Subject: palletizing robot for the end of bottling lines

We equip the ends of bottling lines and need a palletizing robot arm with its gripper. It takes rows of shrink-wrapped packs from the infeed, sets them on the pallet, and lays a cardboard sheet between the layers, all with one tool. We would take about 200 a year.

A row weighs up to 70 kg. It is up to 1,200 mm long, 200 to 250 mm deep and up to 350 mm high. Pallets and sheets measure 1,200 x 800 mm. The pallets are 150 mm high and stand on the floor; a finished load is 2,000 mm high. The centre of the furthest row lies 2,400 mm from the robot's turning axis. One pallet place is straight behind the robot, seen from the infeed, and must be reached by turning either way, since a gate can block one side. We need four rows a minute, to that place too. Packs and sheets must stay level all the way.

The robot may cover 1,200 x 1,200 mm of floor, where we set M24 anchors. Our crane limits the complete machine to 2,500 kg. The controls stand in a separate cabinet. There is 400 V three-phase at 10 kVA, and compressed air at 6 bar. The hall is damp and dusty, at 5 to 40 °C.

A gripped row must not drop when power or air fails. The emergency stop must brake the robot under control before it removes drive power, and the machine must comply with ISO 10218-1.

## Design

**1. Shoulder height and link lengths**

The gripper hangs 780 mm under the flange, and the flange 300 under the wrist pivot. Carrying a row over a full load puts the pivot at 2,000 + 780 + 300 = 3,080 mm; on an empty pallet it is at 1,230. The shoulder belongs near the middle.

- With the arm's base on the floor, the shoulder would be at 940 and the pivot would have to rise 2,140. The links give at most 1,250 + 1,320 × sin 15° = 1,592. This fails.
- A pedestal of 1,100 puts the shoulder at 2,040.

The links are 1,250 and 1,320. The shoulder stands 250 ahead of the waist axis and the flange 255 ahead of the wrist pivot. At pallet height, with the lower arm level, the flange reaches 250 + 1,250 + 1,042 + 255 = 2,797 mm.

**2. Keeping packs level without a wrist motor**

Gripper (177 kg) and row (70 kg) hang 255 mm ahead of the wrist pivot: 247 × 9.81 × 0.255 = 618 N m. A tilt drive would have to hold that at the arm's end, and would add its own weight there. Two levelling rods and a triangle on the elbow form parallelograms from turret to wrist instead. Four driven axes are then enough.

**3. Both arm motors at the shoulder**

A motor and reducer in the elbow would weigh about 91 kg and add 91 × 9.81 × 1.25 = 1,120 N m to axis 2, which has no such reserve (see 4). So a crank on the shoulder line moves the upper arm through a drive rod. The crank also carries a 105 kg counterweight about 0.7 m behind the axis, which takes some 700 N m off axis 3.

The rod pulls 42 kN with the arms 160° apart: about 4,700 N m over a lever of 330 × sin 20° = 113 mm. It bows round the hub, so it is sized for bending.

**4. What each axis needs and gets**

- **Axis 2, lower arm.** Gripper and row alone ask 247 × 9.81 × 1.25 = 3,030 N m; with the arm the estimate is 6,750. The motor gives 48 × 183 × 0.8 = 7,000, which is also the reducer's rating. The brake holds 72 × 183 = 13,200.
- **Axis 3, upper arm.** The estimate is 3,750 N m after the counterweight. The motor gives 35 × 192 × 0.8 = 5,400, and the reducer bears 4,410.
- **Axis 1, waist.** The inertia at full reach is about 3,600 kg m². A peak of 9,000 N m brings it to 95°/s in 0.66 s, or in about 0.80 under the cap on power (see 10 kVA below). The tilting moment is about 13 kN m, against 34 for the reducer's bearings.
- **Axis 4, flange.** About 50 kg m² brought to 190°/s in 0.4 s takes 415 N m. The motor gives 7 × 81 = 567 before losses, and its reducer is rated at 1,078.

**5. Half a turn each way, with a hard stop**

A fixed block would cost the striker's and the block's widths, and a half turn from both sides would be lost. A striker under the turret therefore tips a lever in the base to either side. The stop is met at about 182.5°.

The lever is also the buffer. The moving arm holds ½ × 3,600 × 1.66² = 5 kJ. A 50 mm square bar of S355 yields at 10.5 kN m and takes 5.5 kJ in 30° of bend. It is replaced after a crash.

**6. Materials**

- Base, turret, lower arm, crank and rods are ductile iron. At 200 a year, sand patterns pay for these hollow shapes better than welding them from many plates.
- The upper arm is aluminium A356, at about 66 kg. In iron with the same walls it would be some 110 kg heavier and add 1,350 N m to axis 2: too much. Triangle and wrist housing are aluminium too.
- The pedestal is a folded and welded S235 column with 8 mm walls.

**7. Gripping rows and laying sheets**

Suction from above would pull on loose film between bottle necks, and forks need room under the row. So two rows of seven padded plates squeeze the packs from the sides.

- The gap runs from 179 to 279 mm, the plate rows are 1,380 long, and there are 415 mm under the beams.
- Two 50 mm cylinders at 6 bar press with 2,356 N. Holding 687 N on two faces needs a friction coefficient of 0.15 at rest, and more in motion.
- Four swing arms carry suction cups. Swung down, the cups stand 1,130 x 622 mm apart and 25 mm under the plates; for rows they fold away.

**8. Loss of power or air**

Every motor has a spring-applied brake. The stop circuit brakes on the motors, then cuts power after 1 s. A dump valve vents the air line, while check valves keep the clamp shut until someone pushes the bleed valve.

**9. Cables and hoses**

The waist motor stands 345 mm off the axis and drives through three gears, which leaves the centre free for a cable tube of 110 bore. The harness hangs in a loop inside the pedestal, behind a door, and there takes up the waist's twist. The lines for wrist and tool run on through the hollow arms. Axis 4 turns a full turn each way, so the tool's hose ends on a rotary union round the flange.

**Making**

- Sand casting, then milling: base, turret, arms, crank, counterweight, rods, triangle, wrist housing.
- Turning: shafts, pins, collars, caps, flanges. Bearing and seal seats are ground where needed; the gears are hobbed and hardened.
- Laser or plasma cutting, folding and welding: pedestal and gripper frame. The base's seat is milled after welding.
- Sawn aluminium bar: gripper beams, bridges and risers.
- Bought: motors, reducers, bearings, seals, guides, pneumatics, connectors, screws.

**Assembly and service**

1. Weld, mill, paint and anchor the pedestal.
2. Build waist gears, reducer and base into the inverted turret; turn it over and bolt it down.
3. Lower in the lower arm and crank. Fit the far drive first, as it locates the arm; tighten the near one last.
4. Fit upper arm and triangle, then drive rod, rear rod and counterweight.
5. Add the waist motor, the bench-built wrist and the front rod.
6. Draw in the cables; close panel, covers and door.
7. Zero axis 4 with a forked gauge, while its flange is still bare. Bolt on the gripper, grease, and zero axes 1 to 3 on a 10 mm pin.

Each pivot of elbow, wrist and rods has its own grease nipple.

**Check against the brief**

- Row of 70 kg: to be tested, and with it the pads' grip on damp film. On the estimated torques axis 2 has only 4% in hand, so the parts' weights must be confirmed before release.  Motor heating is to be tested.
- Furthest row, 2,400 mm: met. The row's centre lies up to 142 mm off the flange axis, which leaves 2,655 at pallet height and 2,670 over a full load.
- Row sizes and 1,200 x 800 sheets: met for gripping (250 mm deep in a gap of 279, 1,200 long on 1,380, 350 high under 415; cups 1,130 x 622 apart). Filling the pallet with three of the deepest, tallest rows takes 796 of its 800 mm by estimate, and is to be tested; with four rows of 200 mm it is missed (see below).
- Place behind, from either side: met, ±180°, for rows laid across the line of reach. Rows laid along it, beside the middle, would need more than half a turn from one side. Does the buyer need them? If so, axis 1's range and the stop lever's tilt must grow.
- Four rows a minute: about 11 s a row by estimate, without the cap on power (see 10 kVA); to be tested. Of the 45 s for three rows, that leaves 12 for their sheet.
- Level load: met by the linkage, whose rods are as long as the arms, 1,250 and 1,320 mm.
- Floor: met, 1,000 x 1,000 mm of the 1,200 x 1,200, with eight M24 anchors. The controls have their own cabinet.
- Mass: met, at about 2,200 kg of the 2,500 by estimate. That is 13% over our own budget of 1,943 kg.
- 10 kVA: provided for; to be tested. The mean is about 2 kW, but axis 2 alone could peak above 10 kW: 6,750 N m at 90°/s are 10.6 kW. The controller therefore caps the drives' joint draw so that the whole machine keeps within 10 kVA. That slows the lifts: at 45°/s the same load takes 5.3 kW, or 6.6 with the gears' losses. It slows the waist's run-up too, which would end at 9,000 × 1.66 = 14.9 kW. With 8 kW left after losses, and no other axis drawing, the full torque lasts 0.36 s, up to 0.89 rad/s, and the other 3.5 kJ take 0.44 s: 0.80 s in all. The time per row is to be tested with that cap.
- 6 bar: to be tested. Valves, regulators and lines take part of it, and the clamp's force falls with it.
- Damp, dust and 5 to 40 °C: bearings and reducers are sealed; to be tested.
- Row held on failure, and ISO 10218-1: provided for; to be tested. But the check valves sit in the valve terminal, so a burst tube behind them would drop the row: they must move to the cylinders' ports, with a manual release there, since the bleed valve's tubes start at the terminal. For the standard, the stop circuit's performance level has to be worked out.
- Braking before power is cut: to be tested. At 9,000 N m the waist needs 3,600 × 1.66 / 9,000 = 0.66 s to stop from full speed at full reach. A delay of 0.5 s would cut power too early, so it is 1 s. The distance of gate and light curtain still has to be worked out for it.

Weak spots:

- Rows can't be set down touching. With ribs that taper evenly, plate, pad and rib would take about 43 mm beside the top of a 350 mm pack, and three rows of 250 mm would need 836 mm on an 800 mm pallet. Beside the pack the ribs are therefore only 12 mm high, and the clamp switches' cable runs above the packs. The controller turns the fixed plates toward the rows already laid; with 9 for plate and pad, that makes 750 + 2 × 21 = 792 mm.
- The low ribs are 10 mm thick. A row of 1,200 mm puts 2,356 / 6 = 393 N on a plate, which is 393 × 0.183 = 72 N m where the ribs get low. That gives 44 MPa at their edge, against about 65 that this aluminium bears beside a weld. The plates bow by some 2 mm, so three rows take 750 + 2 × 23 = 796 mm, and the give of the angles that carry the plates can use up the last 4. That give must be calculated, and thicker angles fitted if it takes more. Placing so closely is to be tested.
- At full pressure, shorter and lower rows would bend the plates for good. A row 600 mm long puts 2,356 / 3 = 785 N on a plate, which gives 144 N m and 88 MPa; one 1,200 long but only 150 high gives 393 × 0.283 = 111 N m and 68 MPa. The clamp's regulator must therefore be set down in step with the row's weight at each change of pack.
- Four rows of 200 mm would have to touch, which needs another kind of grip that the model doesn't have: does the buyer need them in one layer?
- The wide gripper can reach turret and pedestal, so the controller must bar those poses.
- The rotary union, 58 mm high, is flatter than catalogue units and must be specially ordered. It also hides axis 4's zero hole, so the gripper must come off to zero that axis again.
- The stop lever has only a tenth in hand before the steel hardens. A waist motor that still pushes would use that up, so its work must be added to the sum and the bar thickened if need be, with its pin and the striker's seat strengthened to match.

design.py (build123d, millimetres) builds the pieces and their assembly, and ends with product, the parts list, where each made piece names the folder of its shop programs. Its other words: bodies: what moves as one, the first standing still; joins: how the copies of a body hold; joints: a tree, each at 0 in the pose drawn; stops: copies that meet at the end of a range; loops: pins that close a linkage; couples: gears, screws, belts and cables; followers: pushed along until they touch; cables: drawn only; order: each copy with the way it comes from, and how far; show: about six seconds of the product at work; stands: false if it is held, hung or bolted down; mounted: what a wall, door or bench holds; pushed: stays until it is moved on; yearly: how many are made in a year; spec: the ratings, loads, sizes and flows of such a product; drives: what moves each axis; tools: tool points with their payload; tolerances: datums, sizes and fits that matter, by piece. Part 1 of 5:

FILE: design.py
"""Four-axis counterweighted palletizing robot on its pedestal, with a row clamp gripper."""

import math
from bisect import bisect
from functools import cache
from itertools import accumulate
from typing import NamedTuple

from build123d import *


# ---------------------------------------------------------------- Axes and links
PEDESTAL_H = 1100
SHOULDER_OUT, SHOULDER_UP = 250, 940
LOWER_L, UPPER_L, CRANK_L = 1250, 1320, 330
WRIST_OUT, WRIST_DOWN = 255, 300
REAR_CORNER = (-423, 154)  # rear levelling rod, from shoulder and elbow
FRONT_CORNER = (485, 400)  # front levelling rod, from elbow and wrist pivot
LEAN_BACK, UPPER_RISE, GRIPPER_TURN, SWING_IN = 19, -1.5, -2, 40
LOWER_RANGE, UPPER_RANGE, FOLD_RANGE = (-50, 90), (-120, 15), (25, 160)  # forward of the vertical; above the horizontal; between the arms
OVERRUN, DROOP_OVERRUN = 2, 0.5  # past the end of a range, where its stop is met; less where the front rod nears the upper arm
BUFFER, STOP_PAD = (100, 50), (90, 50, 30)

DRAFT, TOOLING_D = 1.5, 8.5
EDGE_BREAK, ROUGH_BREAK = 0.4, 1  # chamfers on laser-cut edges, and on plasma-cut and cast ones
SLIP, WIDE_SLIP, PRESS = 0.04, 0.2, 0.02  # play of a small and a large spigot, off the shaft; interference of a bearing ring
CASE_SLIP, MOTOR_SLIP = 0.03, 0.02  # the h7 spigots of a shoulder reducer's case and the h6 pilot of a motor, under their nominal sizes
ALU_PRESS = 0.08  # a cup of 100 in aluminium, shrunk in at 120 C: 0.05 to 0.09 with its bore's JS6, so it grips up to 70 C
PITCH = {3: 0.5, 4: 0.7, 5: 0.8, 6: 1, 8: 1.25, 10: 1.5, 12: 1.75, 16: 2, 20: 2.5}
TAP_DRILL = {3: 2.5, 4: 3.3, 5: 4.2, 6: 5, 8: 6.8, 10: 8.5, 12: 10.2, 16: 14, 20: 17.5}
REAM_DRILL = {10: 9.9, 20: 19.5, 25: 24.5}
CLEARANCE = {3: 3.4, 4: 4.5, 5: 5.5, 6: 6.6, 8: 9, 10: 11, 12: 13.5, 16: 17.5, 20: 22}
CAP_HEAD = {3: (5.5, 2.5), 4: (7, 3), 5: (8.5, 4), 6: (10, 5), 8: (13, 6), 10: (16, 8), 12: (18, 10), 16: (24, 14), 20: (30, 17)}
FLIP = Rot(180, 0, 0)
ON_FLOOR = (Align.CENTER, Align.CENTER, Align.MIN)


# ---------------------------------------------------------------- Places and features
def frame(origin, z, x=None):
    return Plane(origin, x_dir=x, z_dir=z).location


def circle_of(count, pcd, z=0, start=0):
    return [Pos(*polar(pcd / 2, start + 360 * k / count), z) for k in range(count)]


def grid_of(xs, ys, z=0):
    return [Pos(x, y, z) for x in xs for y in ys]


def both(size):
    return -size, size


def within(base, places):
    return [base * place for place in places]


def raised(places, by):
    return [place * Pos(0, 0, by) for place in places]


def flipped(places):
    return [place * FLIP for place in places]


class Cut(NamedTuple):
    """A machined round feature. Its place lies at the mouth, with Z out of the metal."""

    kind: str
    at: Location
    d: float
    depth: float
    through: bool = True
    sink: float = 0
    pitch: float = 0


def drilled(places, d, depth, through=True):
    return [Cut("drill", at, d, depth, through) for at in places]


def cleared(places, thread, depth, sunk=False):
    return [Cut("drill", at, CLEARANCE[thread], depth, True, round(2.24 * thread, 2) * sunk) for at in places]


def tapped(places, thread, depth, through=False, pitch=0):
    return [Cut("tap", at, thread, depth, through, 0, pitch or PITCH[thread]) for at in places]


def reamed(places, d, depth, through=False):
    return [Cut("ream", at, d, depth, through, d + 1) for at in places]


def spotfaced(places, d, depth):
    return [Cut("flat", at, d, depth, False) for at in places]


def tooling_holes(places, top, bottom=None, depth=0):
    """Holes by which a piece is screwed to the router's table, drilled from one side or from both."""
    mouths = raised(places, top) + (flipped(raised(places, bottom)) if bottom is not None else [])
    return drilled(mouths, TOOLING_D, depth)


def deburred(cuts, size=0.5):
    """Holes that stay open to the hand are countersunk; more deeply where their mouth lies over a curved skin."""
    return [cut._replace(sink=cut.d + 2 * size) for cut in cuts]


def seat(at, d, depth, through=False):
    """A milled bore with a lead-in."""
    return [Cut("seat", at, d, depth, through, d + 1.6)]


def cut_solid(cut):
    r, depth = cut.d / 2, cut.depth
    mouth = max(cut.sink / 2, r)
    points = [(0, 0), (mouth, 0), *([(r, r - mouth)] if cut.sink else []), (r, -depth)]
    if cut.kind in ("tap", "ream") and not cut.through:
        step = depth if cut.kind == "tap" else drill_depth(cut) - 0.02
        points[-1], r = (r, -step), (TAP_DRILL if cut.kind == "tap" else REAM_DRILL)[cut.d] / 2
        points += [(r, -step), (r, -drill_depth(cut))]
        depth = drill_depth(cut) + 0.6 * r
    elif cut.kind == "drill" and not cut.through:
        points[-1], depth = (r, -drill_depth(cut)), drill_depth(cut) + 0.6 * r
    section = Face(Wire.make_polygon([(x, 0, z) for x, z in points + [(0, -depth)]]))
    return Solid.revolve(section, 360, Axis.Z).moved(cut.at)


def drill_depth(cut):
    """A blind hole is drilled deeper than it is tapped or reamed."""
    return cut.depth + (2 * cut.pitch if cut.kind == "tap" else 2 if cut.through else 0.6)


def machine(cuts):
    """Takes the holes and seats out of the piece that is being built."""
    add([cut_solid(cut) for cut in cuts], mode=Mode.SUBTRACT)


def machined(casting, cuts, rims=()):
    """rims: the milled faces of round bosses, whose edges are chamfered."""
    with BuildPart() as piece:
        add(casting)
        if rims:
            add([at * turned([(r - ROUGH_BREAK, 0), (r + ROUGH_BREAK, -2 * ROUGH_BREAK), (r + ROUGH_BREAK, 0)]) for at, [(*_, r)], _ in rims],
                mode=Mode.SUBTRACT)
        machine(cuts)
    return piece.part


def outer_edges(piece, at):
    """The outer edges of the flat face that lies round this place."""
    return piece.faces().filter_by(lambda face: face.is_coplanar(Plane(at))).sort_by_distance(at.position)[0].outer_wire().edges()


def chamfered(profile):
    """Corners (r, z) or (r, z, chamfer) as plain points."""
    points = []
    for before, corner, after in zip(profile[-1:] + profile, profile, profile[1:] + profile[:1]):
        here = Vector(*corner[:2])
        steps = [(Vector(*p[:2]) - here).normalized() * corner[2] for p in (before, after)] if len(corner) > 2 else [Vector()]
        points += [((here + step).X, (here + step).Y) for step in steps]
    return points


def half_section(profile):
    with BuildSketch(Plane.XZ) as sketch:
        Polygon(*chamfered(profile), align=None)
    return sketch.sketch


def turned(profile, cuts=()):
    with BuildPart() as piece:
        revolve(half_section(profile), Axis.Z)
        if cuts:
            machine(cuts)
    return piece.part


def ring_profile(bore, outside, width, edge=0.5):
    return [(bore / 2, 0, edge), (outside / 2, 0, edge), (outside / 2, width, edge), (bore / 2, width, edge)]


def rod(d, z0, z1, at=Pos()):
    return Solid.make_cylinder(d / 2, z1 - z0, Plane.XY.offset(z0)).moved(at)


def outline(circles, z=0, inset=0):
    """The face inside a band laid anticlockwise round circles (x, y, r); a negative r is a hollow corner."""
    wheels = [(Vector(x, y, z), r - inset) for x, y, r in circles]
    if len(wheels) == 1:
        return Face(Wire.make_circle(wheels[0][1], Plane(wheels[0][0])))
    pairs = list(zip(wheels, wheels[1:] + wheels[:1]))
    normals = [math.degrees(math.atan2((b - a).Y, (b - a).X) - math.acos((p - q) / (b - a).length)) for (a, p), (b, q) in pairs]
    edges = []
    for k, ((a, p), (b, q)) in enumerate(pairs):
        sweep = (normals[k] - normals[k - 1]) % 360 - 360 * (p < 0)
        edges.append(Edge.make_three_point_arc(*(a + polar(p, normals[k - 1] + sweep * t) for t in (0, 0.5, 1))))
        edges.append(Edge.make_line(a + polar(p, normals[k]), b + polar(q, normals[k])))
    return Face(Wire(edges))


def rounded_box(x0, x1, y0, y1, r):
    return [(x0 + r, y0 + r, r), (x1 - r, y0 + r, r), (x1 - r, y1 - r, r), (x0 + r, y1 - r, r)]


def prism(circles, z0, z1, edge=0):
    solid = Solid.extrude(outline(circles, z0), (0, 0, z1 - z0))
    rims = solid.edges().group_by(Axis.Z)
    return solid.fillet(edge, rims[0] + rims[-1]) if edge else solid


def slab(circles, z0, z1, parting=0, edge=0):
    """A cast block from z0 to z1, with draft both ways from its parting and rounded edges."""
    halves = []
    for height in (z1 - parting, z0 - parting):
        if height:
            half = Solid.extrude_taper(outline(circles), (0, 0, abs(height)), DRAFT)
            half = half.fillet(edge, half.faces().sort_by(Axis.Z)[-1].edges()) if edge else half
            halves.append((half if height > 0 else half.mirror(Plane.XY)).translate((0, 0, parting)))
    return halves[0].fuse(halves[1]) if len(halves) > 1 else halves[0]


PAD_SCREWS = grid_of(both(28), [0])


def pad_seat(at):
    return tapped(within(at, PAD_SCREWS), 8, 16)


def facing(x, y, z, angle, draft=0):
    """A place on a side wall that looks this way from +X; its own X lies level, and the wall leans back by its draft."""
    return Pos(x, y, z) * Rot(0, 0, angle - 90) * Rot(draft - 90, 0, 0)


def cross_section(x, y0, y1, z0, z1, n_above, n_below, mid):
    """A link's outline across X; n is 2 for an ellipse and 6 for a box with round corners. Both halves have draft."""
    y, half, edges = (y0 + y1) / 2, (y1 - y0) / 2, []
    for high, power in ((z1 - mid, n_above), (z0 - mid, n_below)):
        lean = math.tan(math.radians(DRAFT + 0.5)) * abs(high)
        turns = [k * math.pi / 400 for k in range(401)]
        rise = [abs(math.sin(t)) ** (2 / power) if 0 < k < 400 else 0 for k, t in enumerate(turns)]
        across = [math.copysign(abs(math.cos(t)) ** (2 / power), math.cos(t)) for t in turns]
        fine = [Vector(x, y + (half - lean * r) * a, mid + high * r) for a, r in zip(across, rise)]
        run = [0, *accumulate((b - a).length for a, b in zip(fine, fine[1:]))]
        spots = [(bisect(run, s := run[-1] * k / 16) - 1, s) for k in range(1, 16)]
        points = [fine[0], *(fine[i] + (fine[i + 1] - fine[i]) * ((s - run[i]) / (run[i + 1] - run[i])) for i, s in spots), fine[-1]]
        ways = [Vector(0, -lean, way * high).normalized() * (run[-1] / 16) for way in (1, -1)]
        edges.append(Edge.make_spline(points, ways, parameters=list(range(17)), scale=False))
    return Wire(edges)


def lofted(rows, wall=0, at=Plane.XY, count=14, ruled=False):
    """A smooth body along X through rows (x, y0, y1, z0, z1, n above, n below, mid); with a wall, the room inside it."""
    rows = [(x, y0 + wall, y1 - wall, z0 + wall, z1 - wall, *rest) for x, y0, y1, z0, z1, *rest in rows]
    rates = [[(v - u) / (b[0] - a[0]) for u, v in zip(a, b)] for a, b in zip(rows, rows[1:])]
    slopes = [rates[0], *([2 * p * q / (p + q) if p * q > 0 else 0 for p, q in zip(a, b)] for a, b in zip(rates, rates[1:])), rates[-1]]
    sections = []
    for i in range(count):
        x = rows[0][0] + (rows[-1][0] - rows[0][0]) * i / (count - 1)
        k = min(bisect([row[0] for row in rows], x), len(rows) - 1) - 1
        h = rows[k + 1][0] - rows[k][0]
        t = (x - rows[k][0]) / h
        row = [(1 - t) ** 2 * ((1 + 2 * t) * a + t * h * p) + t * t * ((3 - 2 * t) * b + (t - 1) * h * q)
               for a, b, p, q in zip(rows[k], rows[k + 1], slopes[k], slopes[k + 1])]
        sections.append(at * cross_section(*row))
    return Solid.make_loft(sections, ruled)


# ---------------------------------------------------------------- Pedestal: a painted weldment
PEDESTAL_W, PEDESTAL_WALL, PEDESTAL_BEND = 850, 8, 20
PEDESTAL_SEAM = 310  # from the middle of a side
TOP_W, TOP_T, TOP_OPENING = 900, 40, 640
TOP_SEAT_W, TOP_SEAT_Z, TOP_SEAT_CORNER = 790, 37, 9  # the base's seat, milled flat after welding
FOOT_W, FOOT_T, FOOT_OPENING = 1000, 20, 800
TOP_OUTLINE, FOOT_OUTLINE = rounded_box(*both(TOP_W / 2), *both(TOP_W / 2), 12), rounded_box(*both(FOOT_W / 2), *both(FOOT_W / 2), 30)
SHELL_H = PEDESTAL_H - TOP_SEAT_Z - FOOT_T
ANCHOR_D, ANCHORS = 26, grid_of(both(465), both(300)) + grid_of(both(300), both(465))  # for the site's M24 anchors
DOOR, DOOR_OPENING, DOOR_LAP, DOOR_T = frame((0, 0, 640), (0, -1, 0), (1, 0, 0)), rounded_box(-190, 190, -280, 280, 50), 32, 4
DOOR_OUTLINE = [(x, y, r + DOOR_LAP) for x, y, r in DOOR_OPENING]
DOOR_SCREWS = grid_of(both(207), (-220, 0, 220)) + grid_of(both(90), both(297))
DOOR_CUTS = tapped(within(DOOR, DOOR_SCREWS), 8, PEDESTAL_WALL, True)
BASE_BOLTS = grid_of(both(250), both(350)) + grid_of(both(350), both(250))
BASE_DOWELS = grid_of([300], both(300))
TOP_TOOLING = deburred(tooling_holes(grid_of(both(432), both(432)), TOP_T, depth=TOP_T))
FOOT_TOOLING = deburred(tooling_holes(grid_of(both(460), both(460)), FOOT_T, depth=FOOT_T))
PEDESTAL_TOP_CUTS = tapped(raised(BASE_BOLTS, TOP_SEAT_Z), 20, TOP_SEAT_Z, True) + reamed(raised(BASE_DOWELS, TOP_SEAT_Z), 25, TOP_SEAT_Z, True)


def make_pedestal_foot():
    with BuildPart() as foot:
        with BuildSketch():
            add(outline(FOOT_OUTLINE))
            with Locations(ANCHORS):
                Circle(ANCHOR_D / 2, mode=Mode.SUBTRACT)
        extrude(amount=FOOT_T)
        chamfer(foot.faces().filter_by(Plane.XY).edges(), EDGE_BREAK)
        with BuildSketch():
            RectangleRounded(FOOT_OPENING, FOOT_OPENING, 60)
        extrude(amount=FOOT_T, mode=Mode.SUBTRACT)
        machine(FOOT_TOOLING)
    return foot.part


def channel_section(width, depth, wall, bend, uneven=0):
    """A folded U with its back on y = 0; uneven lengthens the leg on -X and shortens the other."""
    with BuildSketch() as section:
        RectangleRounded(width, 2 * depth, bend + wall, align=(Align.CENTER, Align.MIN))
        with Locations((0, depth)):
            RectangleRounded(width - 2 * wall, 2 * (depth - wall), bend, mode=Mode.SUBTRACT)
        with Locations((-width / 2, depth + uneven), (width / 2, depth - uneven)):
            Rectangle(width, 2 * depth, align=(Align.CENTER, Align.MIN), mode=Mode.SUBTRACT)
    return section.sketch


def make_pedestal_shell():
    with BuildPart() as shell:
        extrude(channel_section(PEDESTAL_W, PEDESTAL_W / 2, PEDESTAL_WALL, PEDESTAL_BEND, PEDESTAL_SEAM), SHELL_H)
    return shell.part


def make_pedestal_rear_shell():
    """The waist's harness is dressed, inspected and renewed through its opening."""
    with BuildPart() as shell:
        add(make_pedestal_shell())
        add(DOOR * prism(DOOR_OPENING, -PEDESTAL_WALL, 0), mode=Mode.SUBTRACT)
        machine(DOOR_CUTS)
    return shell.part


def make_pedestal_door():
    return plate(DOOR_OUTLINE, DOOR_T, holes_for(DOOR_SCREWS, 8), edge=EDGE_BREAK)


def make_pedestal_top():
    with BuildPart() as top:
        with BuildSketch():
            add(outline(TOP_OUTLINE))
            Circle(TOP_OPENING / 2, mode=Mode.SUBTRACT)
        extrude(amount=TOP_T)
        chamfer(outer_edges(top, FLIP) + outer_edges(top, Pos(0, 0, TOP_T)), ROUGH_BREAK)
        with BuildSketch(Plane.XY.offset(TOP_SEAT_Z)):
            RectangleRounded(TOP_SEAT_W, TOP_SEAT_W, TOP_SEAT_CORNER)
        extrude(amount=TOP_T - TOP_SEAT_Z, mode=Mode.SUBTRACT)
        machine(TOP_TOOLING + PEDESTAL_TOP_CUTS)
    return top.part


# ---------------------------------------------------------------- Base (X forward, Z up)
BASE_W, BASE_T, BASE_H, BASE_R, BASE_WALL, BASE_DECK, BASE_RELIEF = 770, 45, 200, 290, 14, 32, 30
BASE_PLATE = [(sx * (BASE_W / 2 - a), sy * (BASE_W / 2 - b), 20)
              for sx, sy in ((1, 1), (-1, 1), (-1, -1), (1, -1)) for a, b in ((20, 62), (62, 20))[:: sx * sy]]
PANEL_X, PANEL_Z, PANEL_W, PANEL_H, PANEL_T = -376, 116, 330, 124, 4  # connector panel
PANEL = frame((PANEL_X, 0, PANEL_Z), (-1, 0, 0), (0, -1, 0))
PANEL_SCREWS = grid_of((-153, 0, 153), both(52))
PANEL_WINDOW = rounded_box(-140, 140, -42, 42, 12)
WAIST_CARRIER_SCREWS = circle_of(18, 380)
WAIST_DOWEL = circle_of(1, 300, start=90)
WAIST_PILOT, TUBE_D, TUBE_BORE, TUBE_L, TUBE_SEAT = 200, 130, 110, 245, 18
TUBE_SCREWS = circle_of(4, 170, start=45)
# The waist's stop: the turret's striker tips a lever over, onto either shoulder of its pocket, so that half a turn is free each way.
# The lever is the buffer. It stays elastic under the drive's peak of 28 kN; in a crash it bends over the shoulder, and is then renewed.
# S355, 50 square, yields at 10.5 kN m: 5.5 kJ in 30 degrees and about 7 as it hardens, against 5 kJ at full reach, load and speed.
# That keeps the striker's load under 145 kN, which its foot bears in a bore of the turret, and the pin's under 200 kN
DOG_ANGLE, STRIKER_R, STRIKER_D, STRIKER_H, STRIKER_SEAT, STRIKER_FOOT = 55, 319, 52, 69, 36, (76, 10)
STOP_LINE = Rot(0, 0, DOG_ANGLE + 180)
STOP_BAR, STOP_LEVER_L, STOP_SHOULDER, STOP_SHOULDER_R, STOP_TILT, STOP_BEND, STOP_PIN = 50, 220, 70, 20, 22, 30, (25, 120)
STOP_PIVOT = STOP_LINE * frame((STRIKER_R, 0, 80), (1, 0, 0), (0, 0, 1))
BOX_H, POST_H, POST_OUT = BASE_H - 6, 270, 382
STOP_HOUSING = [(x, side * y, 22) for side in (-1, 1) for x, y in ((359, 88), (342, 118), (252, 118))[::side]]
STOP_BORE = STOP_PIVOT * Pos(0, 0, POST_OUT - STRIKER_R)
STOP_KEEPER = STOP_LINE * facing(POST_OUT, 0, BASE_DECK, 0, DRAFT) * Pos(0, -69)  # a washer laps over the pin's end
SWITCH_SEAT, SWITCH_SCREWS = STOP_LINE * Pos(362, 0, POST_H) * Rot(0, 0, 180), grid_of([0], both(20))
# Each axis is zeroed by a pin of 10 through a reamed hole in each of its two links
WAIST_ZERO = STOP_LINE * Pos(361, -44)
EARTH_POINT = Pos(-285, 245, BASE_T - 2) * Rot(0, 0, -55)
DUMP_VALVE, DUMP_VALVE_SIZE, DUMP_VALVE_SCREWS = Pos(-338, -60, BOX_H), (60, 120, 36), grid_of([0], both(48))
WAIST_OUTLET = Rot(0, 0, 130) * Pos(195, 0)  # old grease leaves under the reducer
BASE_DRAIN = WAIST_OUTLET * frame((91, 0, BASE_H - BASE_DECK / 2), (1, 0, 0))
BUNDLE_OUT, BUNDLE_UP, LANE_R, LOOP_X, LOOP_DOWN = 100, 140, 32, -160, 600  # the waist's harness hangs in a loop in the pedestal
BASE_CLAMP = Pos(LOOP_X, 0, BASE_H - BASE_DECK) * Rot(0, 180, 0) * Rot(0, 0, 60) * Pos(-BUNDLE_OUT, 0)
BUNDLE_FOOT, BUNDLE_SCREWS = 10, grid_of([0], both(25))
BASE_FACES = [(FLIP, BASE_PLATE, 2 * (BASE_R - BASE_WALL)), (Pos(0, 0, BASE_H), [(0, 0, 284.7)], WAIST_PILOT)]
BASE_CUTS = [
    *seat(Pos(0, 0, BASE_H), WAIST_PILOT, TUBE_SEAT),
    *spotfaced(raised(BASE_BOLTS, BASE_T), 42, 2),
    *cleared(raised(BASE_BOLTS, BASE_T - 2), 20, BASE_T - 2),
    *reamed(flipped(BASE_DOWELS), 25, BASE_T, True),
    *spotfaced(flipped(raised(WAIST_CARRIER_SCREWS, BASE_H - BASE_DECK)), 28, 2),
    *cleared(raised(WAIST_CARRIER_SCREWS, BASE_H), 16, BASE_DECK),
    *reamed(raised(WAIST_DOWEL, BASE_H), 10, 12),
    *tapped(raised(TUBE_SCREWS, BASE_H - TUBE_SEAT), 6, 13),
    *tapped(within(PANEL, PANEL_SCREWS), 6, 14),
    *tapped(within(SWITCH_SEAT, SWITCH_SCREWS), 6, 14),
    *spotfaced(raised([EARTH_POINT], 2), 26, 2),
    *tapped([EARTH_POINT, *within(BASE_CLAMP, BUNDLE_SCREWS)], 8, 17),
    *reamed([STOP_BORE], STOP_PIN[0], STOP_PIN[1] + 4),
    *drilled([STOP_BORE], 11, STOP_PIN[1] + 18),  # to drive the pin out
    *tapped([STOP_KEEPER], 8, 18),
    *reamed([WAIST_ZERO * Pos(0, 0, POST_H)], 10, 15),
    *tapped(within(DUMP_VALVE, DUMP_VALVE_SCREWS), 6, 16),
    *drilled([WAIST_OUTLET * Pos(0, 0, BASE_H)], 8, BASE_DECK / 2, False),
    *drilled([BASE_DRAIN], TAP_DRILL[10], 98, False),
    *tapped([BASE_DRAIN], 10, 12, True),
]


def base_hollows():
    """Beside the stop lever's pocket, and in the connector box."""
    beside = [STOP_LINE * slab([(250, y, 20), (345, y, 20)], 0, 118, edge=8) for y in both(104)]
    return [*beside, slab(rounded_box(-352, -150, -168, 168, 20), 0, BASE_H - BASE_DECK - 2, edge=12)]


@cache
def base_skin():
    with BuildPart() as skin:
        add(slab(BASE_PLATE, 0, BASE_T, edge=4))
        add(slab([(0, 0, BASE_R)], 0, BASE_H))
        add(slab(rounded_box(-383, -120, -185, 185, 16), 0, BOX_H, edge=6))  # connector box
        add(STOP_LINE * slab(STOP_HOUSING, BASE_DECK, BOX_H - 2, BASE_DECK, 6))
        add(STOP_LINE * slab(rounded_box(343, POST_OUT, -66, 66, 12), BASE_DECK, POST_H, BASE_DECK, 3))  # switch post
        add(slab([(0, 0, BASE_R - BASE_WALL)], 0, BASE_H - BASE_DECK, edge=15), mode=Mode.SUBTRACT)
        add(STOP_LINE * slab(rounded_box(244, 286, -34, 34, 14), BASE_T, BASE_H - 20, BASE_H - 20, 8))  # boss of the stop pin
        add([slab(rounded_box(-x, x, -y, y, 20), 0, BASE_RELIEF, edge=6) for x, y in ((360, 205), (205, 360))], mode=Mode.SUBTRACT)
        add(base_hollows(), mode=Mode.SUBTRACT)
        add(slab([(BASE_W / 2, 0, 12)], 0, BASE_T, BASE_T), mode=Mode.SUBTRACT)  # zero notch
    return skin.part


@cache
def base_ports():
    """Rooms that cores leave: the panel's seat, the way from it to the waist's centre, and the stop lever's pocket."""
    panel_seat = prism(rounded_box(-PANEL_W / 2 - 3, PANEL_W / 2 + 3, -PANEL_H / 2 - 3, PANEL_H / 2 + 3, 10), 0, 50)
    shoulder = Rot(0, 0, STOP_TILT) * Pos(STOP_SHOULDER, STOP_BAR / 2 + STOP_SHOULDER_R)
    mouth = shoulder * Rot(0, 0, STOP_BEND) * Pos(110, -STOP_SHOULDER_R - 12)
    side = [(at.position.X, at.position.Y, r) for at, r in ((Pos(-27, 27), 12), (shoulder, -STOP_SHOULDER_R), (mouth, 12), (Pos(180, 100), 12))]
    pocket = STOP_PIVOT * prism([(x, -y, r) for x, y, r in side] + side[::-1], *both(STOP_BAR / 2 + 3), 3)
    return [PANEL * panel_seat, PANEL * prism(PANEL_WINDOW, -40, 20), rod(TUBE_BORE + 6, BASE_H - BASE_DECK - 30, BASE_H + 30), pocket]


def make_base():
    with BuildPart() as base:
        add(base_skin())
        add(base_ports(), mode=Mode.SUBTRACT)
    return machined(base.part, BASE_CUTS, BASE_FACES[1:])


# ---------------------------------------------------------------- Turret (X forward, Z up from its flange)
TURRET_Z = 300  # over the base face
FLANGE_R, FLANGE_T, FLANGE_RIM, FLANGE_WEB, TURRET_WALL = 378, 40, 4, 28, 12  # rim and web: the heights of their undersides
MODULE, PINION_TEETH, IDLER_TEETH, WHEEL_TEETH = 2.5, 20, 78, 100
GEAR_Z, GEAR_W, GEAR_FLOOR, GEAR_ROOF, DECK_Z, STAND_Z = 55, 30, 40, 98, 118, 129
GEAR_ANGLE = -105
GEAR_LINE = Rot(0, 0, GEAR_ANGLE)
IDLER_OUT = MODULE * (WHEEL_TEETH + IDLER_TEETH) / 2
PINION_OUT = IDLER_OUT + MODULE * (IDLER_TEETH + PINION_TEETH) / 2
IDLER_AXIS, PINION_AXIS = GEAR_LINE * Pos(IDLER_OUT, 0), GEAR_LINE * Pos(PINION_OUT, 0)
STAND = Pos(PINION_AXIS.position) * Pos(0, 0, STAND_Z)
STAND_H, STAND_FLOOR, STAND_PILOT = 151, 135, 94
STAND_SCREWS = circle_of(4, 112)
WAIST_CASE_SCREWS = circle_of(24, 520, start=7.5)
WAIST_CASE_PILOT = 480
GEAR_ROOM = [(0, 0), (WAIST_CASE_PILOT / 2 - 3, 0), (WAIST_CASE_PILOT / 2 - 4, GEAR_ROOF, 6), (0, GEAR_ROOF)]
DECK_POCKETS = [((7, 13), 278, 26), ((34, 47), 272, 20)]  # angles, distance from the axis, half width
BOWL = Plane((0, 0, 0), x_dir=(0, 0, 1), z_dir=(1, 0, 0))
BOWL_ROWS = [  # height; far side, near side; rear, front; fullness at front and rear; widest line
    (30, -272, 272, -255, 318, 2.2, 2, 35),
    (160, -276, 276, -250, 328, 2.3, 2, 45),
    (230, -284, 292, -225, 366, 3, 1.7, 95),
    (320, -296, 306, -180, 412, 4.2, 1.5, 140),
    (420, -300, 314, -130, 452, 5.5, 1.5, 165),
]
CHEEKS = frame((SHOULDER_OUT, 0, SHOULDER_UP - TURRET_Z), (0, -1, 0), (1, 0, 0))  # Y up, Z toward the near side
NEAR_OUTPUT, FAR_OUTPUT = 195, -175  # the shoulder reducers' output faces
REDUCER_SEATS = [Pos(0, 0, NEAR_OUTPUT), Pos(0, 0, FAR_OUTPUT) * Rot(0, 180, 0)]
NEAR_SEAT, FAR_SEAT = within(CHEEKS, REDUCER_SEATS)
CHEEK_IN, CHEEK_OUT, CASE_SPIGOT = 60, 140, 9  # from the output face


class Reducer(NamedTuple):
    """A shoulder reducer: diameters, its flange's faces from the output face, the screws through its carrier, and its play in the cheek."""

    name: str
    carrier: int
    seal: int
    case: int
    flange: int
    pcd: int
    ledge: int
    top: int
    screws: int
    play: float

    @property
    def length(self):
        return self.top + CASE_SPIGOT

    @property
    def case_screws(self):
        return circle_of(24, self.pcd, start=7.5)

    @property
    def carrier_screws(self):
        return circle_of(self.screws, 220, start=180 / self.screws)


NEAR_REDUCER = Reducer("Shoulder", 280, 310, 328, 370, 348, 85, 110, 12, 0.5)  # RV-450E, axis 3
FAR_REDUCER = Reducer("Arm", 300, 332, 353, 395, 374, 110, 152, 18, 0.15)  # RV-700N, axis 2
REDUCERS = [NEAR_REDUCER, FAR_REDUCER]


def cheek(reducer, output, way):
    """A lofted leg, and over the shoulder's axis a round crown that is turned from the leg's end."""
    rim = reducer.flange // 2 + 23
    rows = [
        (CHEEK_IN, [(0, 0, 236), (-178, -210, 46), (-115, -425, 75), (40, -170, 162)]),
        (CHEEK_IN + 45, [(0, 0, 234), (-177, -210, 44), (-135, -410, 52), (40, -162, 130)]),
        (CHEEK_OUT, [(0, 0, rim), (-175, -210, 30), (-155, -395, 22), (42, -150, rim - 136)]),
    ]
    leg = Solid.make_loft([outline(circles, output + way * z).split(Plane.XZ).outer_wire() for z, circles in rows])
    return leg + Solid.revolve(Face(leg.faces().sort_by(Axis.Y)[-1].outer_wire()).split(Plane.YZ), 180, Axis.Z)


CHEEK_POCKETS = [[(-178, -235, 9), (-158, -385, 9), (-140, -255, 9)], [(-102, -255, 9), (-116, -345, 9), (-5, -250, 9)]]
CHEEK_HOLLOW, HOLLOW_DEPTH = [(-156, -205, 26), (-142, -405, 28), (20, -325, 30), (112, -224, 20), (0, 0, -218)], 52
HOLLOW_RAMP = Pos(0, -324) * Rot(0, 0, 39)  # the floor rises from this line, as the cheek's outside falls
CHEEK_CROWNS = FAR_OUTPUT - CHEEK_IN - 22, NEAR_OUTPUT + CHEEK_IN + 22  # the rims' widest lines, where cores and mould meet
LIFTING_EYE, FAR_EYE, CABLE_PORT = (78, 288), (-78, 288), (-78, -282)
ARM_BUFFERS = [facing(-195, -200, -115, 90), facing(132, -235, -115, 90)]  # leaning back and forward
BUFFER_RIB = [(-22, -535, 5), (255, -535, 5), (255, -250, 5), (107, -250, 5)]  # from the front buffer down to the deck
CRANK_PADS = [facing(250, -136, 224, 68), facing(-264, -231, 219, 100)]  # upper arm falling and rising
HORN, HORN_SIDES = [(-44, -6, 6), (-50, -150, 6), (-25, -150, 6), (44, -30, 6), (44, -6, 6)], (-56, 31)  # on the near cheek, under the first
CRANK_ZERO, LOWER_ZERO = Pos(-240, 85), Pos(0, 262)
TURRET_CLAMP, TURRET_EARTH = Pos(-100, 0, DECK_Z), Pos(110, 40, DECK_Z) * Rot(0, 0, 180)
STRIKER = Rot(0, 0, DOG_ANGLE) * Pos(STRIKER_R, 0, FLANGE_RIM) * FLIP
IDLER_BOSS_Z = 172
STRIP_R = 360
STRIP_SCREWS = [Pos(*polar(STRIP_R, a), FLANGE_T) for a in (-25, -3, 19)]
DOG = Rot(0, 0, DOG_ANGLE) * Pos(395, 0, FLANGE_T)
DOG_SCREWS = grid_of([-30], both(18))
RIM_SCREWS, RIM_THREAD = STRIP_SCREWS + within(DOG, DOG_SCREWS), 18  # the bowl overhangs them: drilled, tapped and gauged from below
WAIST_NIPPLES = [GEAR_LINE * Pos(PINION_OUT + 17, 0, 4) * FLIP, Pos(150, 0, DECK_Z)]
PIN_D, PIN_FLANGE_D, PIN_HOST = 50, 84, 45
PIN_SCREWS = circle_of(4, 67, start=45)
REAR_FOOT_PIN = Pos(*REAR_CORNER, -280) * FLIP


def pin_seat(at):
    return seat(at, PIN_D, PIN_HOST, True) + tapped(within(at, PIN_SCREWS), 6, 14)


TURRET_BOSSES = [(STAND, [(0, 0, 70)], STAND_PILOT), (CHEEKS * REAR_FOOT_PIN, [(0, 0, 46)], PIN_D)]
TURRET_FACES = [(FLIP, [(0, 0, 284)], WAIST_CASE_PILOT), *TURRET_BOSSES]
FLANGE_TOOLING = deburred(tooling_holes([Pos(*polar(330, a)) for a in (100, 110, *range(142, 224, 9))], FLANGE_T, depth=20))
LIFTING_HOLES = drilled([CHEEKS * Pos(*LIFTING_EYE, 304), CHEEKS * Pos(*FAR_EYE, -284) * FLIP, CHEEKS * Pos(*LIFTING_EYE, -284) * FLIP], 25, 44)
TURRET_CUTS = [
    *FLANGE_TOOLING,
    *deburred(LIFTING_HOLES),
    *seat(FLIP, WAIST_CASE_PILOT, 24),
    *seat(Pos(0, 0, GEAR_ROOF) * FLIP, 160, 12),
    *seat(STAND, STAND_PILOT, 6),
    *seat(STAND * Pos(0, 0, -6), 80, STAND_Z - 6 - GEAR_ROOF, True),
    *pin_seat(CHEEKS * REAR_FOOT_PIN),
    *tapped(flipped(WAIST_CASE_SCREWS), 12, 23),
    *spotfaced([IDLER_AXIS * Pos(0, 0, GEAR_ROOF) * FLIP], 34, 2),
    *reamed([IDLER_AXIS * Pos(0, 0, GEAR_ROOF + 2) * FLIP], 25, 27),
    *tapped([IDLER_AXIS * Pos(0, 0, GEAR_ROOF + 32) * FLIP], 10, 28),
    *tapped(within(STAND, STAND_SCREWS), 10, 18),
    *drilled(flipped(raised(RIM_SCREWS, FLANGE_RIM - FLANGE_T)), CLEARANCE[8], FLANGE_T - FLANGE_RIM - RIM_THREAD, False),
    *tapped(flipped(raised(RIM_SCREWS, -RIM_THREAD)), 8, RIM_THREAD, True),
    *tapped(within(CHEEKS, ARM_BUFFERS), 12, 22),
    *(cut for at in within(CHEEKS, CRANK_PADS) for cut in pad_seat(at)),
    *seat(STRIKER * Pos(0, 0, FLANGE_RIM), STRIKER_FOOT[0], FLANGE_RIM + STRIKER_FOOT[1]),
    *tapped(raised([STRIKER], -STRIKER_FOOT[1]), 20, FLANGE_T - FLANGE_RIM - STRIKER_FOOT[1], True),
    *tapped([TURRET_EARTH, *within(TURRET_CLAMP, BUNDLE_SCREWS)], 8, 12),
    *reamed([WAIST_ZERO * Pos(0, 0, FLANGE_T)], 10, FLANGE_T - 4, True),
    *reamed([CHEEKS * CRANK_ZERO * Pos(0, 0, 286)], 10, 29, True),
    *reamed([CHEEKS * LOWER_ZERO * Pos(0, 0, -284) * FLIP], 10, 44, True),
    *tapped(WAIST_NIPPLES[:1], 10, GEAR_FLOOR - 4, True),
    *tapped(WAIST_NIPPLES[1:], 10, DECK_Z - GEAR_ROOF, True),
    *deburred(tapped([CHEEKS * Rot(0, 0, a) * frame((239, 0, 285), (1, 0, 0)) for a in (-12, 3, 18, 33, 48)], 12, 20), 3),  # for range stops
]
for side, reducer in zip((NEAR_SEAT, FAR_SEAT), REDUCERS):
    TURRET_CUTS += seat(side * Pos(0, 0, CHEEK_OUT), reducer.flange, CHEEK_OUT - reducer.ledge)
    TURRET_CUTS += seat(side * Pos(0, 0, reducer.ledge), reducer.case + reducer.play, reducer.ledge - CHEEK_IN, True)
    TURRET_CUTS += tapped(within(side, raised(reducer.case_screws, reducer.ledge)), 12, reducer.ledge - CHEEK_IN, True)


@cache
def turret_casting():
    with BuildPart() as turret:
        add(lofted(BOWL_ROWS, at=BOWL))
        with BuildPart(mode=Mode.SUBTRACT):
            add(lofted(BOWL_ROWS[:-1] + [(421, *BOWL_ROWS[-1][1:])], TURRET_WALL, BOWL, ruled=True))
            add(Solid.make_box(1000, NEAR_OUTPUT - FAR_OUTPUT + 2 * CHEEK_IN, 400, Plane((-400, -NEAR_OUTPUT - CHEEK_IN, DECK_Z))), mode=Mode.INTERSECT)
            add(CHEEKS * prism(BUFFER_RIB, -125, -105), mode=Mode.SUBTRACT)
        revolve(half_section([(0, 0), (284, 0), (286, FLANGE_WEB, 4), (350, FLANGE_WEB, 4), (352, FLANGE_RIM), (FLANGE_R, FLANGE_RIM, 3),
                              (FLANGE_R, FLANGE_T, 3), (0, FLANGE_T)]), Axis.Z)
        for output, way, reducer in ((NEAR_OUTPUT, 1, NEAR_REDUCER), (FAR_OUTPUT, -1, FAR_REDUCER)):
            add(CHEEKS * cheek(reducer, output, way))
            mouth, floor, face = (output + way * z for z in (CHEEK_IN - 1, CHEEK_IN + HOLLOW_DEPTH, CHEEK_OUT))
            ramp = Plane(HOLLOW_RAMP * Pos(0, 0, floor) * Rot(-90 - 30 * way, 0, 0))
            add(CHEEKS * slab(CHEEK_HOLLOW, mouth, floor, mouth).split(ramp), mode=Mode.SUBTRACT)
            add([CHEEKS * slab(pocket, face - 14, face + 14, face + way, 4) for pocket in CHEEK_POCKETS], mode=Mode.SUBTRACT)
        add(CHEEKS * slab([(*LIFTING_EYE, 30), (-50, 200, 12), (150, 150, 12)], 272, 304, CHEEK_CROWNS[1], 4))
        add(CHEEKS * slab([(*LIFTING_EYE, 30), (*FAR_EYE, 30), (-150, 150, 12), (150, 150, 12)], -284, -240, CHEEK_CROWNS[0], 4))
        add(CHEEKS * slab([(*REAR_CORNER, 55), (-185, -30, 25), (-90, 180, 25)], -263, -239, -251, 5))  # levelling bracket
        add(CHEEKS * REAR_FOOT_PIN * slab([(0, 0, 46.8)], -PIN_HOST, 0, -25))
        add(GEAR_LINE * prism([(IDLER_OUT, 0, 124), (PINION_OUT, 0, 78)], 10, DECK_Z + 2, 6) - rod(720, 0, FLANGE_WEB + 4))  # gear housing
        add(rod(140, -20, 0, STAND))
        add(rod(64, GEAR_ROOF, IDLER_BOSS_Z, IDLER_AXIS))
        add([at * turned([(0, -45), (20, -45), (52, -12), (52, 0), (0, 0)]) for at in within(CHEEKS, ARM_BUFFERS)])
        corbel = [(-40, -16, 8), (-40, -30, 8), (30, -210, -40), (96, -322, 8), (140, -322, 8), (146, -16, 8)]
        add(CHEEKS * Pos(ARM_BUFFERS[0].position) * Rot(0, 90, 0) * prism(corbel, -11, 11, 3))
        add(CHEEKS * CRANK_PADS[0] * Rot(90, 0, 0) * (prism(HORN, *HORN_SIDES, 5) - prism([(-8, -48, 18), (-26, -100, 10)], -10, 50, 6)))
        ledge, tie = [(-44, -6, 6), (-44, -26, 6), (36, -110, 6), (66, -110, 6), (66, -6, 6)], rounded_box(34, 70, -114, -2, 6)
        add(within(CHEEKS * CRANK_PADS[1] * Rot(90, 0, 0), [prism(ledge, -31, 28, 3), prism(tie, 20, 50)]))
        add(CHEEKS * CRANK_ZERO * slab([(0, 0, 20), (30, -55, 12), (60, 25, 12)], 257, 286, CHEEK_CROWNS[1], 4))
        add(STRIKER * prism(rounded_box(-50, 40, -70, 70, 10), FLANGE_RIM - FLANGE_WEB - 4, 0))  # the striker's boss
        add([rod(BUFFER[0] + 8, 0, 40, CHEEKS * ARM_BUFFERS[1]), CHEEKS * CRANK_PADS[1] * prism(rounded_box(-52, 52, -33, 29, 4), 0, 40)],
            mode=Mode.SUBTRACT)
        add([slab([(*polar(out, side * a), r) for a in angles], FLANGE_T + 6, DECK_Z + 2, DECK_Z + 2)
             for angles, out, r in DECK_POCKETS for side in (1, -1)], mode=Mode.SUBTRACT)
        revolve(half_section(GEAR_ROOM), Axis.Z, mode=Mode.SUBTRACT)
        add(Pos(0, 0, GEAR_ROOF - 10) * turned(ring_profile(256, 450, 17, 5)) - rod(72, 0, DECK_Z, IDLER_AXIS), mode=Mode.SUBTRACT)  # the deck's web
        add(GEAR_LINE * prism([(100, 0, 110), (IDLER_OUT, -1, 107), (PINION_OUT, 0, 46), (IDLER_OUT, 1, 107)], GEAR_FLOOR, GEAR_ROOF), mode=Mode.SUBTRACT)
        add([rod(36, 20, GEAR_FLOOR + 5, IDLER_AXIS), rod(TUBE_D + 10, 0, 200), rod(52, -400, 400, CHEEKS * Pos(*CABLE_PORT))], mode=Mode.SUBTRACT)
    return turret.part


def make_turret():
    return machined(turret_casting(), TURRET_CUTS, TURRET_BOSSES)


# ---------------------------------------------------------------- Lower arm (X along it, Y to its rear, Z toward the near side)
HUB_R, HUB_NEAR, HUB_ROOM, HEAD_R, HEAD_HALF, LOWER_WALL = 204, 170, (-138, 97), 88, 80, 8
HUB_WEB = 124  # the near wall is cored out to here, round the support bearing's boss
LOWER_ROWS = [
    (70, -168, 168, -158, 156, 6, 6, 0),
    (200, -140, 146, -134, 132, 6, 6, 0),
    (330, -128, 136, -118, 118, 6, 6, 0),
    (680, -106, 135, -97, 97, 6, 6, 0),
    (880, -68, 135, -79, 79, 6, 6, 0),
    (1080, -60, 120, -75, 75, 6, 6, 0),
    (1230, -56, 70, -72, 72, 6, 6, 0),
]
SHOULDER_DOWEL = circle_of(1, 160)
CARRIER_PILOT = 100
SUPPORT_BEARING, SUPPORT_Z = (120, 180, 46), 95  # 23024, sealed; its outer ring floats along the axis
PIVOT_BEARING, PIVOT_SEAL, PIVOT_DEPTH = (60, 100, 30), (80, 100, 10), 44  # 33112
ACCESS_COVER, ACCESS_WINDOW = [(-60, 0, 48), (60, 0, 48)], [(-55, 0, 28), (55, 0, 28)]
ACCESS_SCREWS = grid_of(both(50), both(38)) + grid_of(both(96), [0])
LOWER_ACCESS = Pos(620, 12, -112) * FLIP
LOWER_OUTPUT = REDUCER_SEATS[1]
CABLE_WINDOW, WINDOW_RIM = (85, 80, 12), [(-150, -30, 10), (150, -30, 10), (65, 2, 14), (-65, 2, 14)]  # the wall is thicker round it
LOWER_WINDOW, LOWER_EARTH = facing(1062, -55, 0, -90), Pos(0, 0, HUB_ROOM[0] + 14) * Rot(0, 0, 180)
LOWER_ZERO_BOSS = Pos(LOWER_ZERO.position.Y, 0, -150) * FLIP
FOLD_PADS = [facing(775, -95, 27, -67, DRAFT), facing(925, 0, 112, 70, DRAFT)]  # met by the upper arm's belly and by its tail
STRIKES = [Rot(0, 0, lean - 90) * Pos(at.position.X, at.position.Y + BUFFER[1])  # blocks that meet the turret's buffers
           for lean, at in zip((LOWER_RANGE[0] - OVERRUN, LOWER_RANGE[1] + OVERRUN), ARM_BUFFERS)]
STRIKE_BLOCK, STRIKE_H = rounded_box(-56, 56, -2, 70, 8), 166
STRIKE_WALL = 20  # both blocks are cored out from the hub
STRIKE_POCKETS = [rounded_box(-36, 78, 18, 47, 12), [(-46, 33, 12), (24, 33, 12), (-14, 60, 12), (-46, 60, 12)]]
LOWER_FACES = [(LOWER_OUTPUT, [(0, 0, 150)], CARRIER_PILOT), (LOWER_ACCESS, ACCESS_COVER, 0)]


def pivot_seats(x, half, press):
    return [cut for at in (Pos(x, 0, half), Pos(x, 0, -half) * FLIP) for cut in seat(at, PIVOT_BEARING[1] - press, PIVOT_DEPTH)]


def grease_way(at, depth):
    return drilled([at], TAP_DRILL[6], depth) + tapped([at], 6, 8, True)


ELBOW_NIPPLE = facing(LOWER_L + HEAD_R, 0, 10, 0)
LOWER_TOOLING = tooling_holes([Pos(*polar(168, a)) for a in (165, 220)], HUB_NEAR, -HUB_NEAR, 78) + tooling_holes(grid_of([1110], (10, 50)), 76, -76, 16)
LOWER_CUTS = [
    *LOWER_TOOLING,
    *seat(LOWER_OUTPUT, CARRIER_PILOT, 10),
    *seat(Pos(0, 0, 140), SUPPORT_BEARING[1], 140 - HUB_ROOM[1], True),
    *pivot_seats(LOWER_L, HEAD_HALF, PRESS),
    *tapped(within(LOWER_OUTPUT, FAR_REDUCER.carrier_screws), 16, HUB_ROOM[0] - FAR_OUTPUT, True),
    *reamed(within(LOWER_OUTPUT, SHOULDER_DOWEL), 10, 12),
    *tapped(within(LOWER_ACCESS, ACCESS_SCREWS), 6, 11),
    *reamed([LOWER_ZERO_BOSS], 10, 15),
    *tapped([LOWER_EARTH], 8, 12),
    *pad_seat(FOLD_PADS[0]),
    *pad_seat(FOLD_PADS[1]),
    *grease_way(ELBOW_NIPPLE, HEAD_R - 40),
    *tapped([facing(*polar(HUB_R - 2, 233), 125, 233)], 16, 24),  # for a lifting eye
]


def pad(at, circles):
    """A boss from the parting up to the face at this place."""
    top = at.position
    grow = abs(top.Z) * math.tan(math.radians(DRAFT))
    return slab([(top.X + x, top.Y + y, r + grow) for x, y, r in circles], min(top.Z, 0), max(top.Z, 0))


@cache
def lower_arm_skin():
    with BuildPart() as skin:
        add(lofted(LOWER_ROWS))
        add(slab([(0, 0, HUB_R)], FAR_OUTPUT + 5, HUB_NEAR, edge=8))
        add(slab([(LOWER_L, 0, HEAD_R)], -HEAD_HALF, HEAD_HALF, edge=5))
        add([at * slab(STRIKE_BLOCK, -STRIKE_H, 0, edge=4) for at in STRIKES])
        for at, depth, top in zip(FOLD_PADS, (26, 40), (56, 141)):
            foot = at * Pos(0, at.position.Z / math.cos(math.radians(DRAFT))) * Rot(90 - DRAFT, 0, 0)
            add(foot * slab(rounded_box(-52, 52, -depth, 0, 6), 0, top, edge=2))
        add(pad(LOWER_ZERO_BOSS, [(0, 0, 14)]))
        add([pad(at, circles) for at, circles, _ in LOWER_FACES])
    return skin.part


@cache
def lower_arm_room():
    with BuildPart() as room:
        add(lofted(LOWER_ROWS, LOWER_WALL))
        add(Solid.make_box(1065, 400, HUB_WEB - HUB_ROOM[0] - 8, Plane((112, -200, HUB_ROOM[0] + 6))), mode=Mode.INTERSECT)
        add(prism([(0, 0, HUB_R - 19)], *HUB_ROOM, 10))
        revolve(half_section([(106, 80), (164, 80), (164, HUB_WEB, 6), (108, HUB_WEB, 6)]), Axis.Z)
        add(Pos(0, 0, HUB_ROOM[0] - 12) * turned(ring_profile(266, 344, 24, 6)))
        add([at * prism(pocket, STRIKE_WALL - STRIKE_H, -STRIKE_WALL, 8) for at, pocket in zip(STRIKES, STRIKE_POCKETS)])
        add(prism([(0, 0, 48)], HUB_ROOM[0] - 20, HUB_ROOM[0] + 14, 4), mode=Mode.SUBTRACT)  # centre boss
        add(Pos(LOWER_WINDOW.position) * slab(WINDOW_RIM, -90, 90), mode=Mode.SUBTRACT)
    return room.part


def cable_window(at):
    (length, width, corner), (x, y, _) = CABLE_WINDOW, (at * Pos(0, 0, 12)).position
    return slab(rounded_box(x - length / 2, x + length / 2, y - 50, y + 50, 15), *both(width / 2), edge=corner)

@cache
def lower_arm_ports():
    """Openings in the wall; they run on outward as core prints."""
    return [
        slab([(-20, -20, 20), (-46, 260, 20), (-250, 190, 20), (-270, -150, 60), (-50, -260, 20)], HUB_ROOM[0] + 2, HUB_ROOM[1] - 2, edge=14),
        slab([(-40, -110, 20), (-40, -262, 20), (80, -250, 20), (30, -110, 20)], -16, HUB_ROOM[1] - 4, edge=14),
        slab([(0, 0, 84)], 0, HUB_NEAR + 40),
        cable_window(LOWER_WINDOW),
        slab([(LOWER_L, 0, 44)], -HEAD_HALF - 40, HEAD_HALF + 40),
        slab([(LOWER_ACCESS.position.X + x, LOWER_ACCESS.position.Y, r) for x, _, r in ACCESS_WINDOW], -150, -60, -60),
    ]


def crank_recess():
    return slab([(0, 0, 160)], 140, HUB_NEAR + 5, HUB_NEAR + 5, 5)


def make_lower_arm():
    with BuildPart() as arm:
        add(lower_arm_skin())
        add([lower_arm_room(), crank_recess(), *lower_arm_ports()], mode=Mode.SUBTRACT)
        machine(LOWER_CUTS)
    return arm.part


# ---------------------------------------------------------------- Crank and counterweight (X forward, Y up, Z toward the near side)
CRANK_IN, CRANK_OUT, CRANK_RIM, CRANK_PARTING, WEIGHT_PARTING = 198, 243, 250, 220, 247
CRANK_ARM = [(-60, 0, 112), (-625, 60, 45), (-625, -60, 45)]
CRANK_POCKETS = [rounded_box(x0, x1, -84, 84, 16) for x0, x1 in ((-592, -543), (-487, -392))]  # in its inner side
CRANK_PIN = Pos(-CRANK_L, 0, CRANK_OUT)
WEIGHT_SEAT = rounded_box(-660, -475, -90, 90, 30)
WEIGHT_SCREWS = grid_of((-620, -515), both(55))
STUB_SCREWS = circle_of(6, 70)
WEIGHT_WEB, WEIGHT_T = 26, 44
WEIGHT_IN = CRANK_OUT + WEIGHT_WEB - WEIGHT_T
WEIGHT_OUTLINE = [(-455, 345, 45), (-700, 205, 260), (-738, 98, 302), (-520, -70, 40), (-440, 110, 28)]
WEIGHT_FLARE = [(-690, CRANK_OUT + WEIGHT_WEB), (-870, 305), (-1060, 378)]  # the outer face, seen from above
CRANK_FACES = [(CRANK_PIN, [(0, 0, 48)], PIN_D), (Pos(0, 0, CRANK_OUT), WEIGHT_SEAT, 0)]
CRANK_CUTS = [
    *seat(Pos(0, 0, CRANK_RIM), NEAR_REDUCER.case + 8, CRANK_RIM - NEAR_OUTPUT),
    *seat(REDUCER_SEATS[0], CARRIER_PILOT, 9),
    *pin_seat(CRANK_PIN),
    *seat(Pos(0, 0, 150) * FLIP, 140, 6),
    *tapped(within(REDUCER_SEATS[0], NEAR_REDUCER.carrier_screws), 16, NEAR_OUTPUT - 150, True),
    *reamed(within(REDUCER_SEATS[0], SHOULDER_DOWEL), 10, 12),
    *tapped(flipped(raised(STUB_SCREWS, 156)), 10, 19),
    *deburred(tapped(flipped(raised(WEIGHT_SCREWS, CRANK_IN)), 20, CRANK_OUT - CRANK_IN, True)),
    *reamed([CRANK_ZERO * Pos(0, 0, CRANK_OUT - 4)], 10, 20),
]
WEIGHT_PAD = [(x, y, r - 8) for x, y, r in WEIGHT_SEAT]
WEIGHT_FACES = [(Pos(0, 0, CRANK_OUT) * FLIP, WEIGHT_PAD, 0)]
WEIGHT_CUTS = spotfaced(raised(WEIGHT_SCREWS, CRANK_OUT + WEIGHT_WEB), 36, 2) + cleared(flipped(raised(WEIGHT_SCREWS, CRANK_OUT)), 20, WEIGHT_WEB)
WEIGHT_CUTS += tapped([frame((-700, 465, WEIGHT_IN + WEIGHT_T / 2), (0, 1, 0))], 12, 24)  # for a lifting eye


@cache
def crank_casting():
    with BuildPart() as crank:
        add(slab([(0, 0, HUB_R)], HUB_NEAR + 4, CRANK_RIM, CRANK_PARTING, 6))
        add(slab([(0, 0, 135)], 150, CRANK_PARTING, CRANK_PARTING, 5))
        add(slab(CRANK_ARM, CRANK_IN, CRANK_OUT - 4, CRANK_PARTING, 6))
        strike = Rot(0, 0, DROOP_OVERRUN - UPPER_RANGE[0]) * CRANK_PADS[0] * Pos(0, CRANK_PADS[0].position.Z, STOP_PAD[2]) * Rot(90, 0, 0)
        add(strike * slab([(-110, 8, 8), (38, 8, 8), (38, 28, 8), (-110, 90, 8)], CRANK_IN, CRANK_RIM - 3, CRANK_PARTING, 4))  # the heel
        add(slab([(-CRANK_L, 0, 48.6)], CRANK_PARTING, CRANK_OUT, CRANK_PARTING))
        add(slab([(x, y, r + 0.6) for x, y, r in WEIGHT_SEAT], CRANK_PARTING, CRANK_OUT, CRANK_PARTING))
        add([slab(pocket, CRANK_IN, CRANK_PARTING - 1, CRANK_IN, 6) for pocket in CRANK_POCKETS], mode=Mode.SUBTRACT)
    return crank.part


def make_crank():
    return machined(crank_casting(), CRANK_CUTS, CRANK_FACES[:1])


def beyond_flare(under=0):
    with BuildPart() as room:
        with BuildSketch(Plane.XZ):
            with BuildLine():
                flare = Spline([(x, z - under) for x, z in WEIGHT_FLARE], tangents=[(-1, 0), (-1, 0.42)])
                Polyline(flare @ 1, (-1060, 400), (-380, 400), (-380, WEIGHT_FLARE[0][1] - under), flare @ 0)
            make_face()
        extrude(amount=500, both=True)
    return room.part


@cache
def counterweight_casting():
    parting = WEIGHT_PARTING
    inner_side = [(-455, 345, 37), (-700, 205, 252), (-738, 98, 294), (-715, -164, 32), (-652, 95, -30), (-450, 150, 25)]
    with BuildPart() as weight:
        add(slab(WEIGHT_OUTLINE, parting, 350, parting))
        add(beyond_flare(), mode=Mode.SUBTRACT)
        outer = weight.faces().filter_by(lambda face: face.normal_at().Z > 0.5)
        fillet([edge for edge in outer.edges() if sum(edge.is_same(other) for other in outer.edges()) == 1], 10)
        add([slab(inner_side, WEIGHT_IN, parting, parting, 8), slab(WEIGHT_PAD, CRANK_OUT, parting, parting)])
    return weight.part


def counterweight_dish():
    """The inner side follows the flare inside a rim."""
    return slab([(x, y, r - 32) for x, y, r in WEIGHT_OUTLINE[1:3]], WEIGHT_IN, 390, WEIGHT_IN) - beyond_flare(WEIGHT_T + 1)


def make_counterweight():
    return machined(counterweight_casting() - counterweight_dish(), WEIGHT_CUTS)


# ---------------------------------------------------------------- Upper arm (X along it, Y up, Z toward the near side)
FORK_IN, FORK_OUT, TIP_HALF, TIP_R, TAIL_OUT, UPPER_WALL = 85, 130, 100, 74, 138, 12
UPPER_ROWS = [
    (-215, 30, 150, -96, 112, 5, 5, 0),
    (-110, -60, 166, -118, 122, 6, 6, 0),
    (10, -88, 168, -124, 124, 7, 7, 0),
    (300, -70, 146, -122, 122, 7, 7, 0),
    (620, -68, 112, -100, 100, 6, 6, 0),
    (1000, -64, 78, -80, 80, 6, 6, 0),
    (1300, -54, 56, -74, 74, 6, 6, 0),
]
# The fork's thick walls and floor run on past the end of its slot, and taper into the tube's wall
UPPER_THROAT = [(250, -34, 108, -82, 82, 6, 6, 0), (1220, -115, 180, -140, 140, 6, 6, 0)]
FORK_END, FORK_CORNER = 350, 60  # the slot in the belly ends in two large radii
TAIL = [(-CRANK_L, 0, 62), (-150, -10, 60), (-160, 100, 55)]
TAIL_PIN = Pos(-CRANK_L, 0, TAIL_OUT - PIN_HOST) * FLIP
TAIL_CHEEK, TAIL_CHEEK_IN, TAIL_CHEEK_OUT = [(-CRANK_L, 0, 56), (0, -114, -200), (100, 132, 28)], 210, 240  # the tail forks round the drive rod
TAIL_RIB = Pos(-155, 60, TAIL_CHEEK_OUT) * Rot(0, 0, 14) * Rot(0, 25, 0)  # the fork's bridge falls forward as a rib, into the arm's side
TAIL_SLOT = [(-CRANK_L, 0, 78), (-420, 85, 20), (-420, -130, 20), (-170, -130, 20), (-170, 0, 20)]
UPPER_WINDOW, WRIST_NIPPLE = facing(1135, 60, 0, 90), facing(UPPER_L, -TIP_R, -10, -90)
UPPER_EARTH = Pos(255, 20, -128) * FLIP * Rot(0, 0, -90)
COLLAR_D, COLLAR_FLANGE_D = 80, 140
COLLAR_SCREWS = circle_of(6, 120)
UPPER_ACCESS = Pos(760, 16, -104) * FLIP
ELBOW_SIDES = [Pos(0, 0, FORK_OUT), Pos(0, 0, -FORK_OUT) * FLIP]


def collar_seats(sides):
    return [cut for at in sides for cut in seat(at, COLLAR_D, FORK_OUT - FORK_IN, True) + tapped(within(at, COLLAR_SCREWS), 8, 22)]


UPPER_BOSSES = [(at, [(0, 0, 74)], COLLAR_D) for at in ELBOW_SIDES]
UPPER_FACES = [*UPPER_BOSSES, (UPPER_ACCESS, ACCESS_COVER, 0)]
EARTH_WAY = (190, 30)  # the earth lead leaves the fork through this tooling hole
UPPER_TOOLING = [*deburred(tooling_holes([Pos(-215, -35)], TAIL_OUT, depth=56) + tooling_holes([Pos(-120, 30)], TAIL_OUT, -TAIL_OUT, 56)),
                 *deburred(tooling_holes([Pos(*EARTH_WAY)], 124, -124, 42) + tooling_holes(grid_of([1195], both(14)), 77, -77, 21), 1.5)]
UPPER_CUTS = [
    *UPPER_TOOLING,
    *collar_seats(ELBOW_SIDES),
    *pivot_seats(UPPER_L, TIP_HALF, ALU_PRESS),
    *seat(TAIL_PIN * Pos(0, 0, 8), PIN_FLANGE_D + 2, 8),
    *pin_seat(TAIL_PIN),
    *seat(Pos(-CRANK_L, 0, TAIL_CHEEK_OUT), PIN_D, TAIL_CHEEK_OUT - TAIL_CHEEK_IN, True),
    *grease_way(WRIST_NIPPLE, TIP_R - 40),
    *tapped([UPPER_EARTH], 8, 17),
    *tapped(within(UPPER_ACCESS, ACCESS_SCREWS), 6, 11),
]
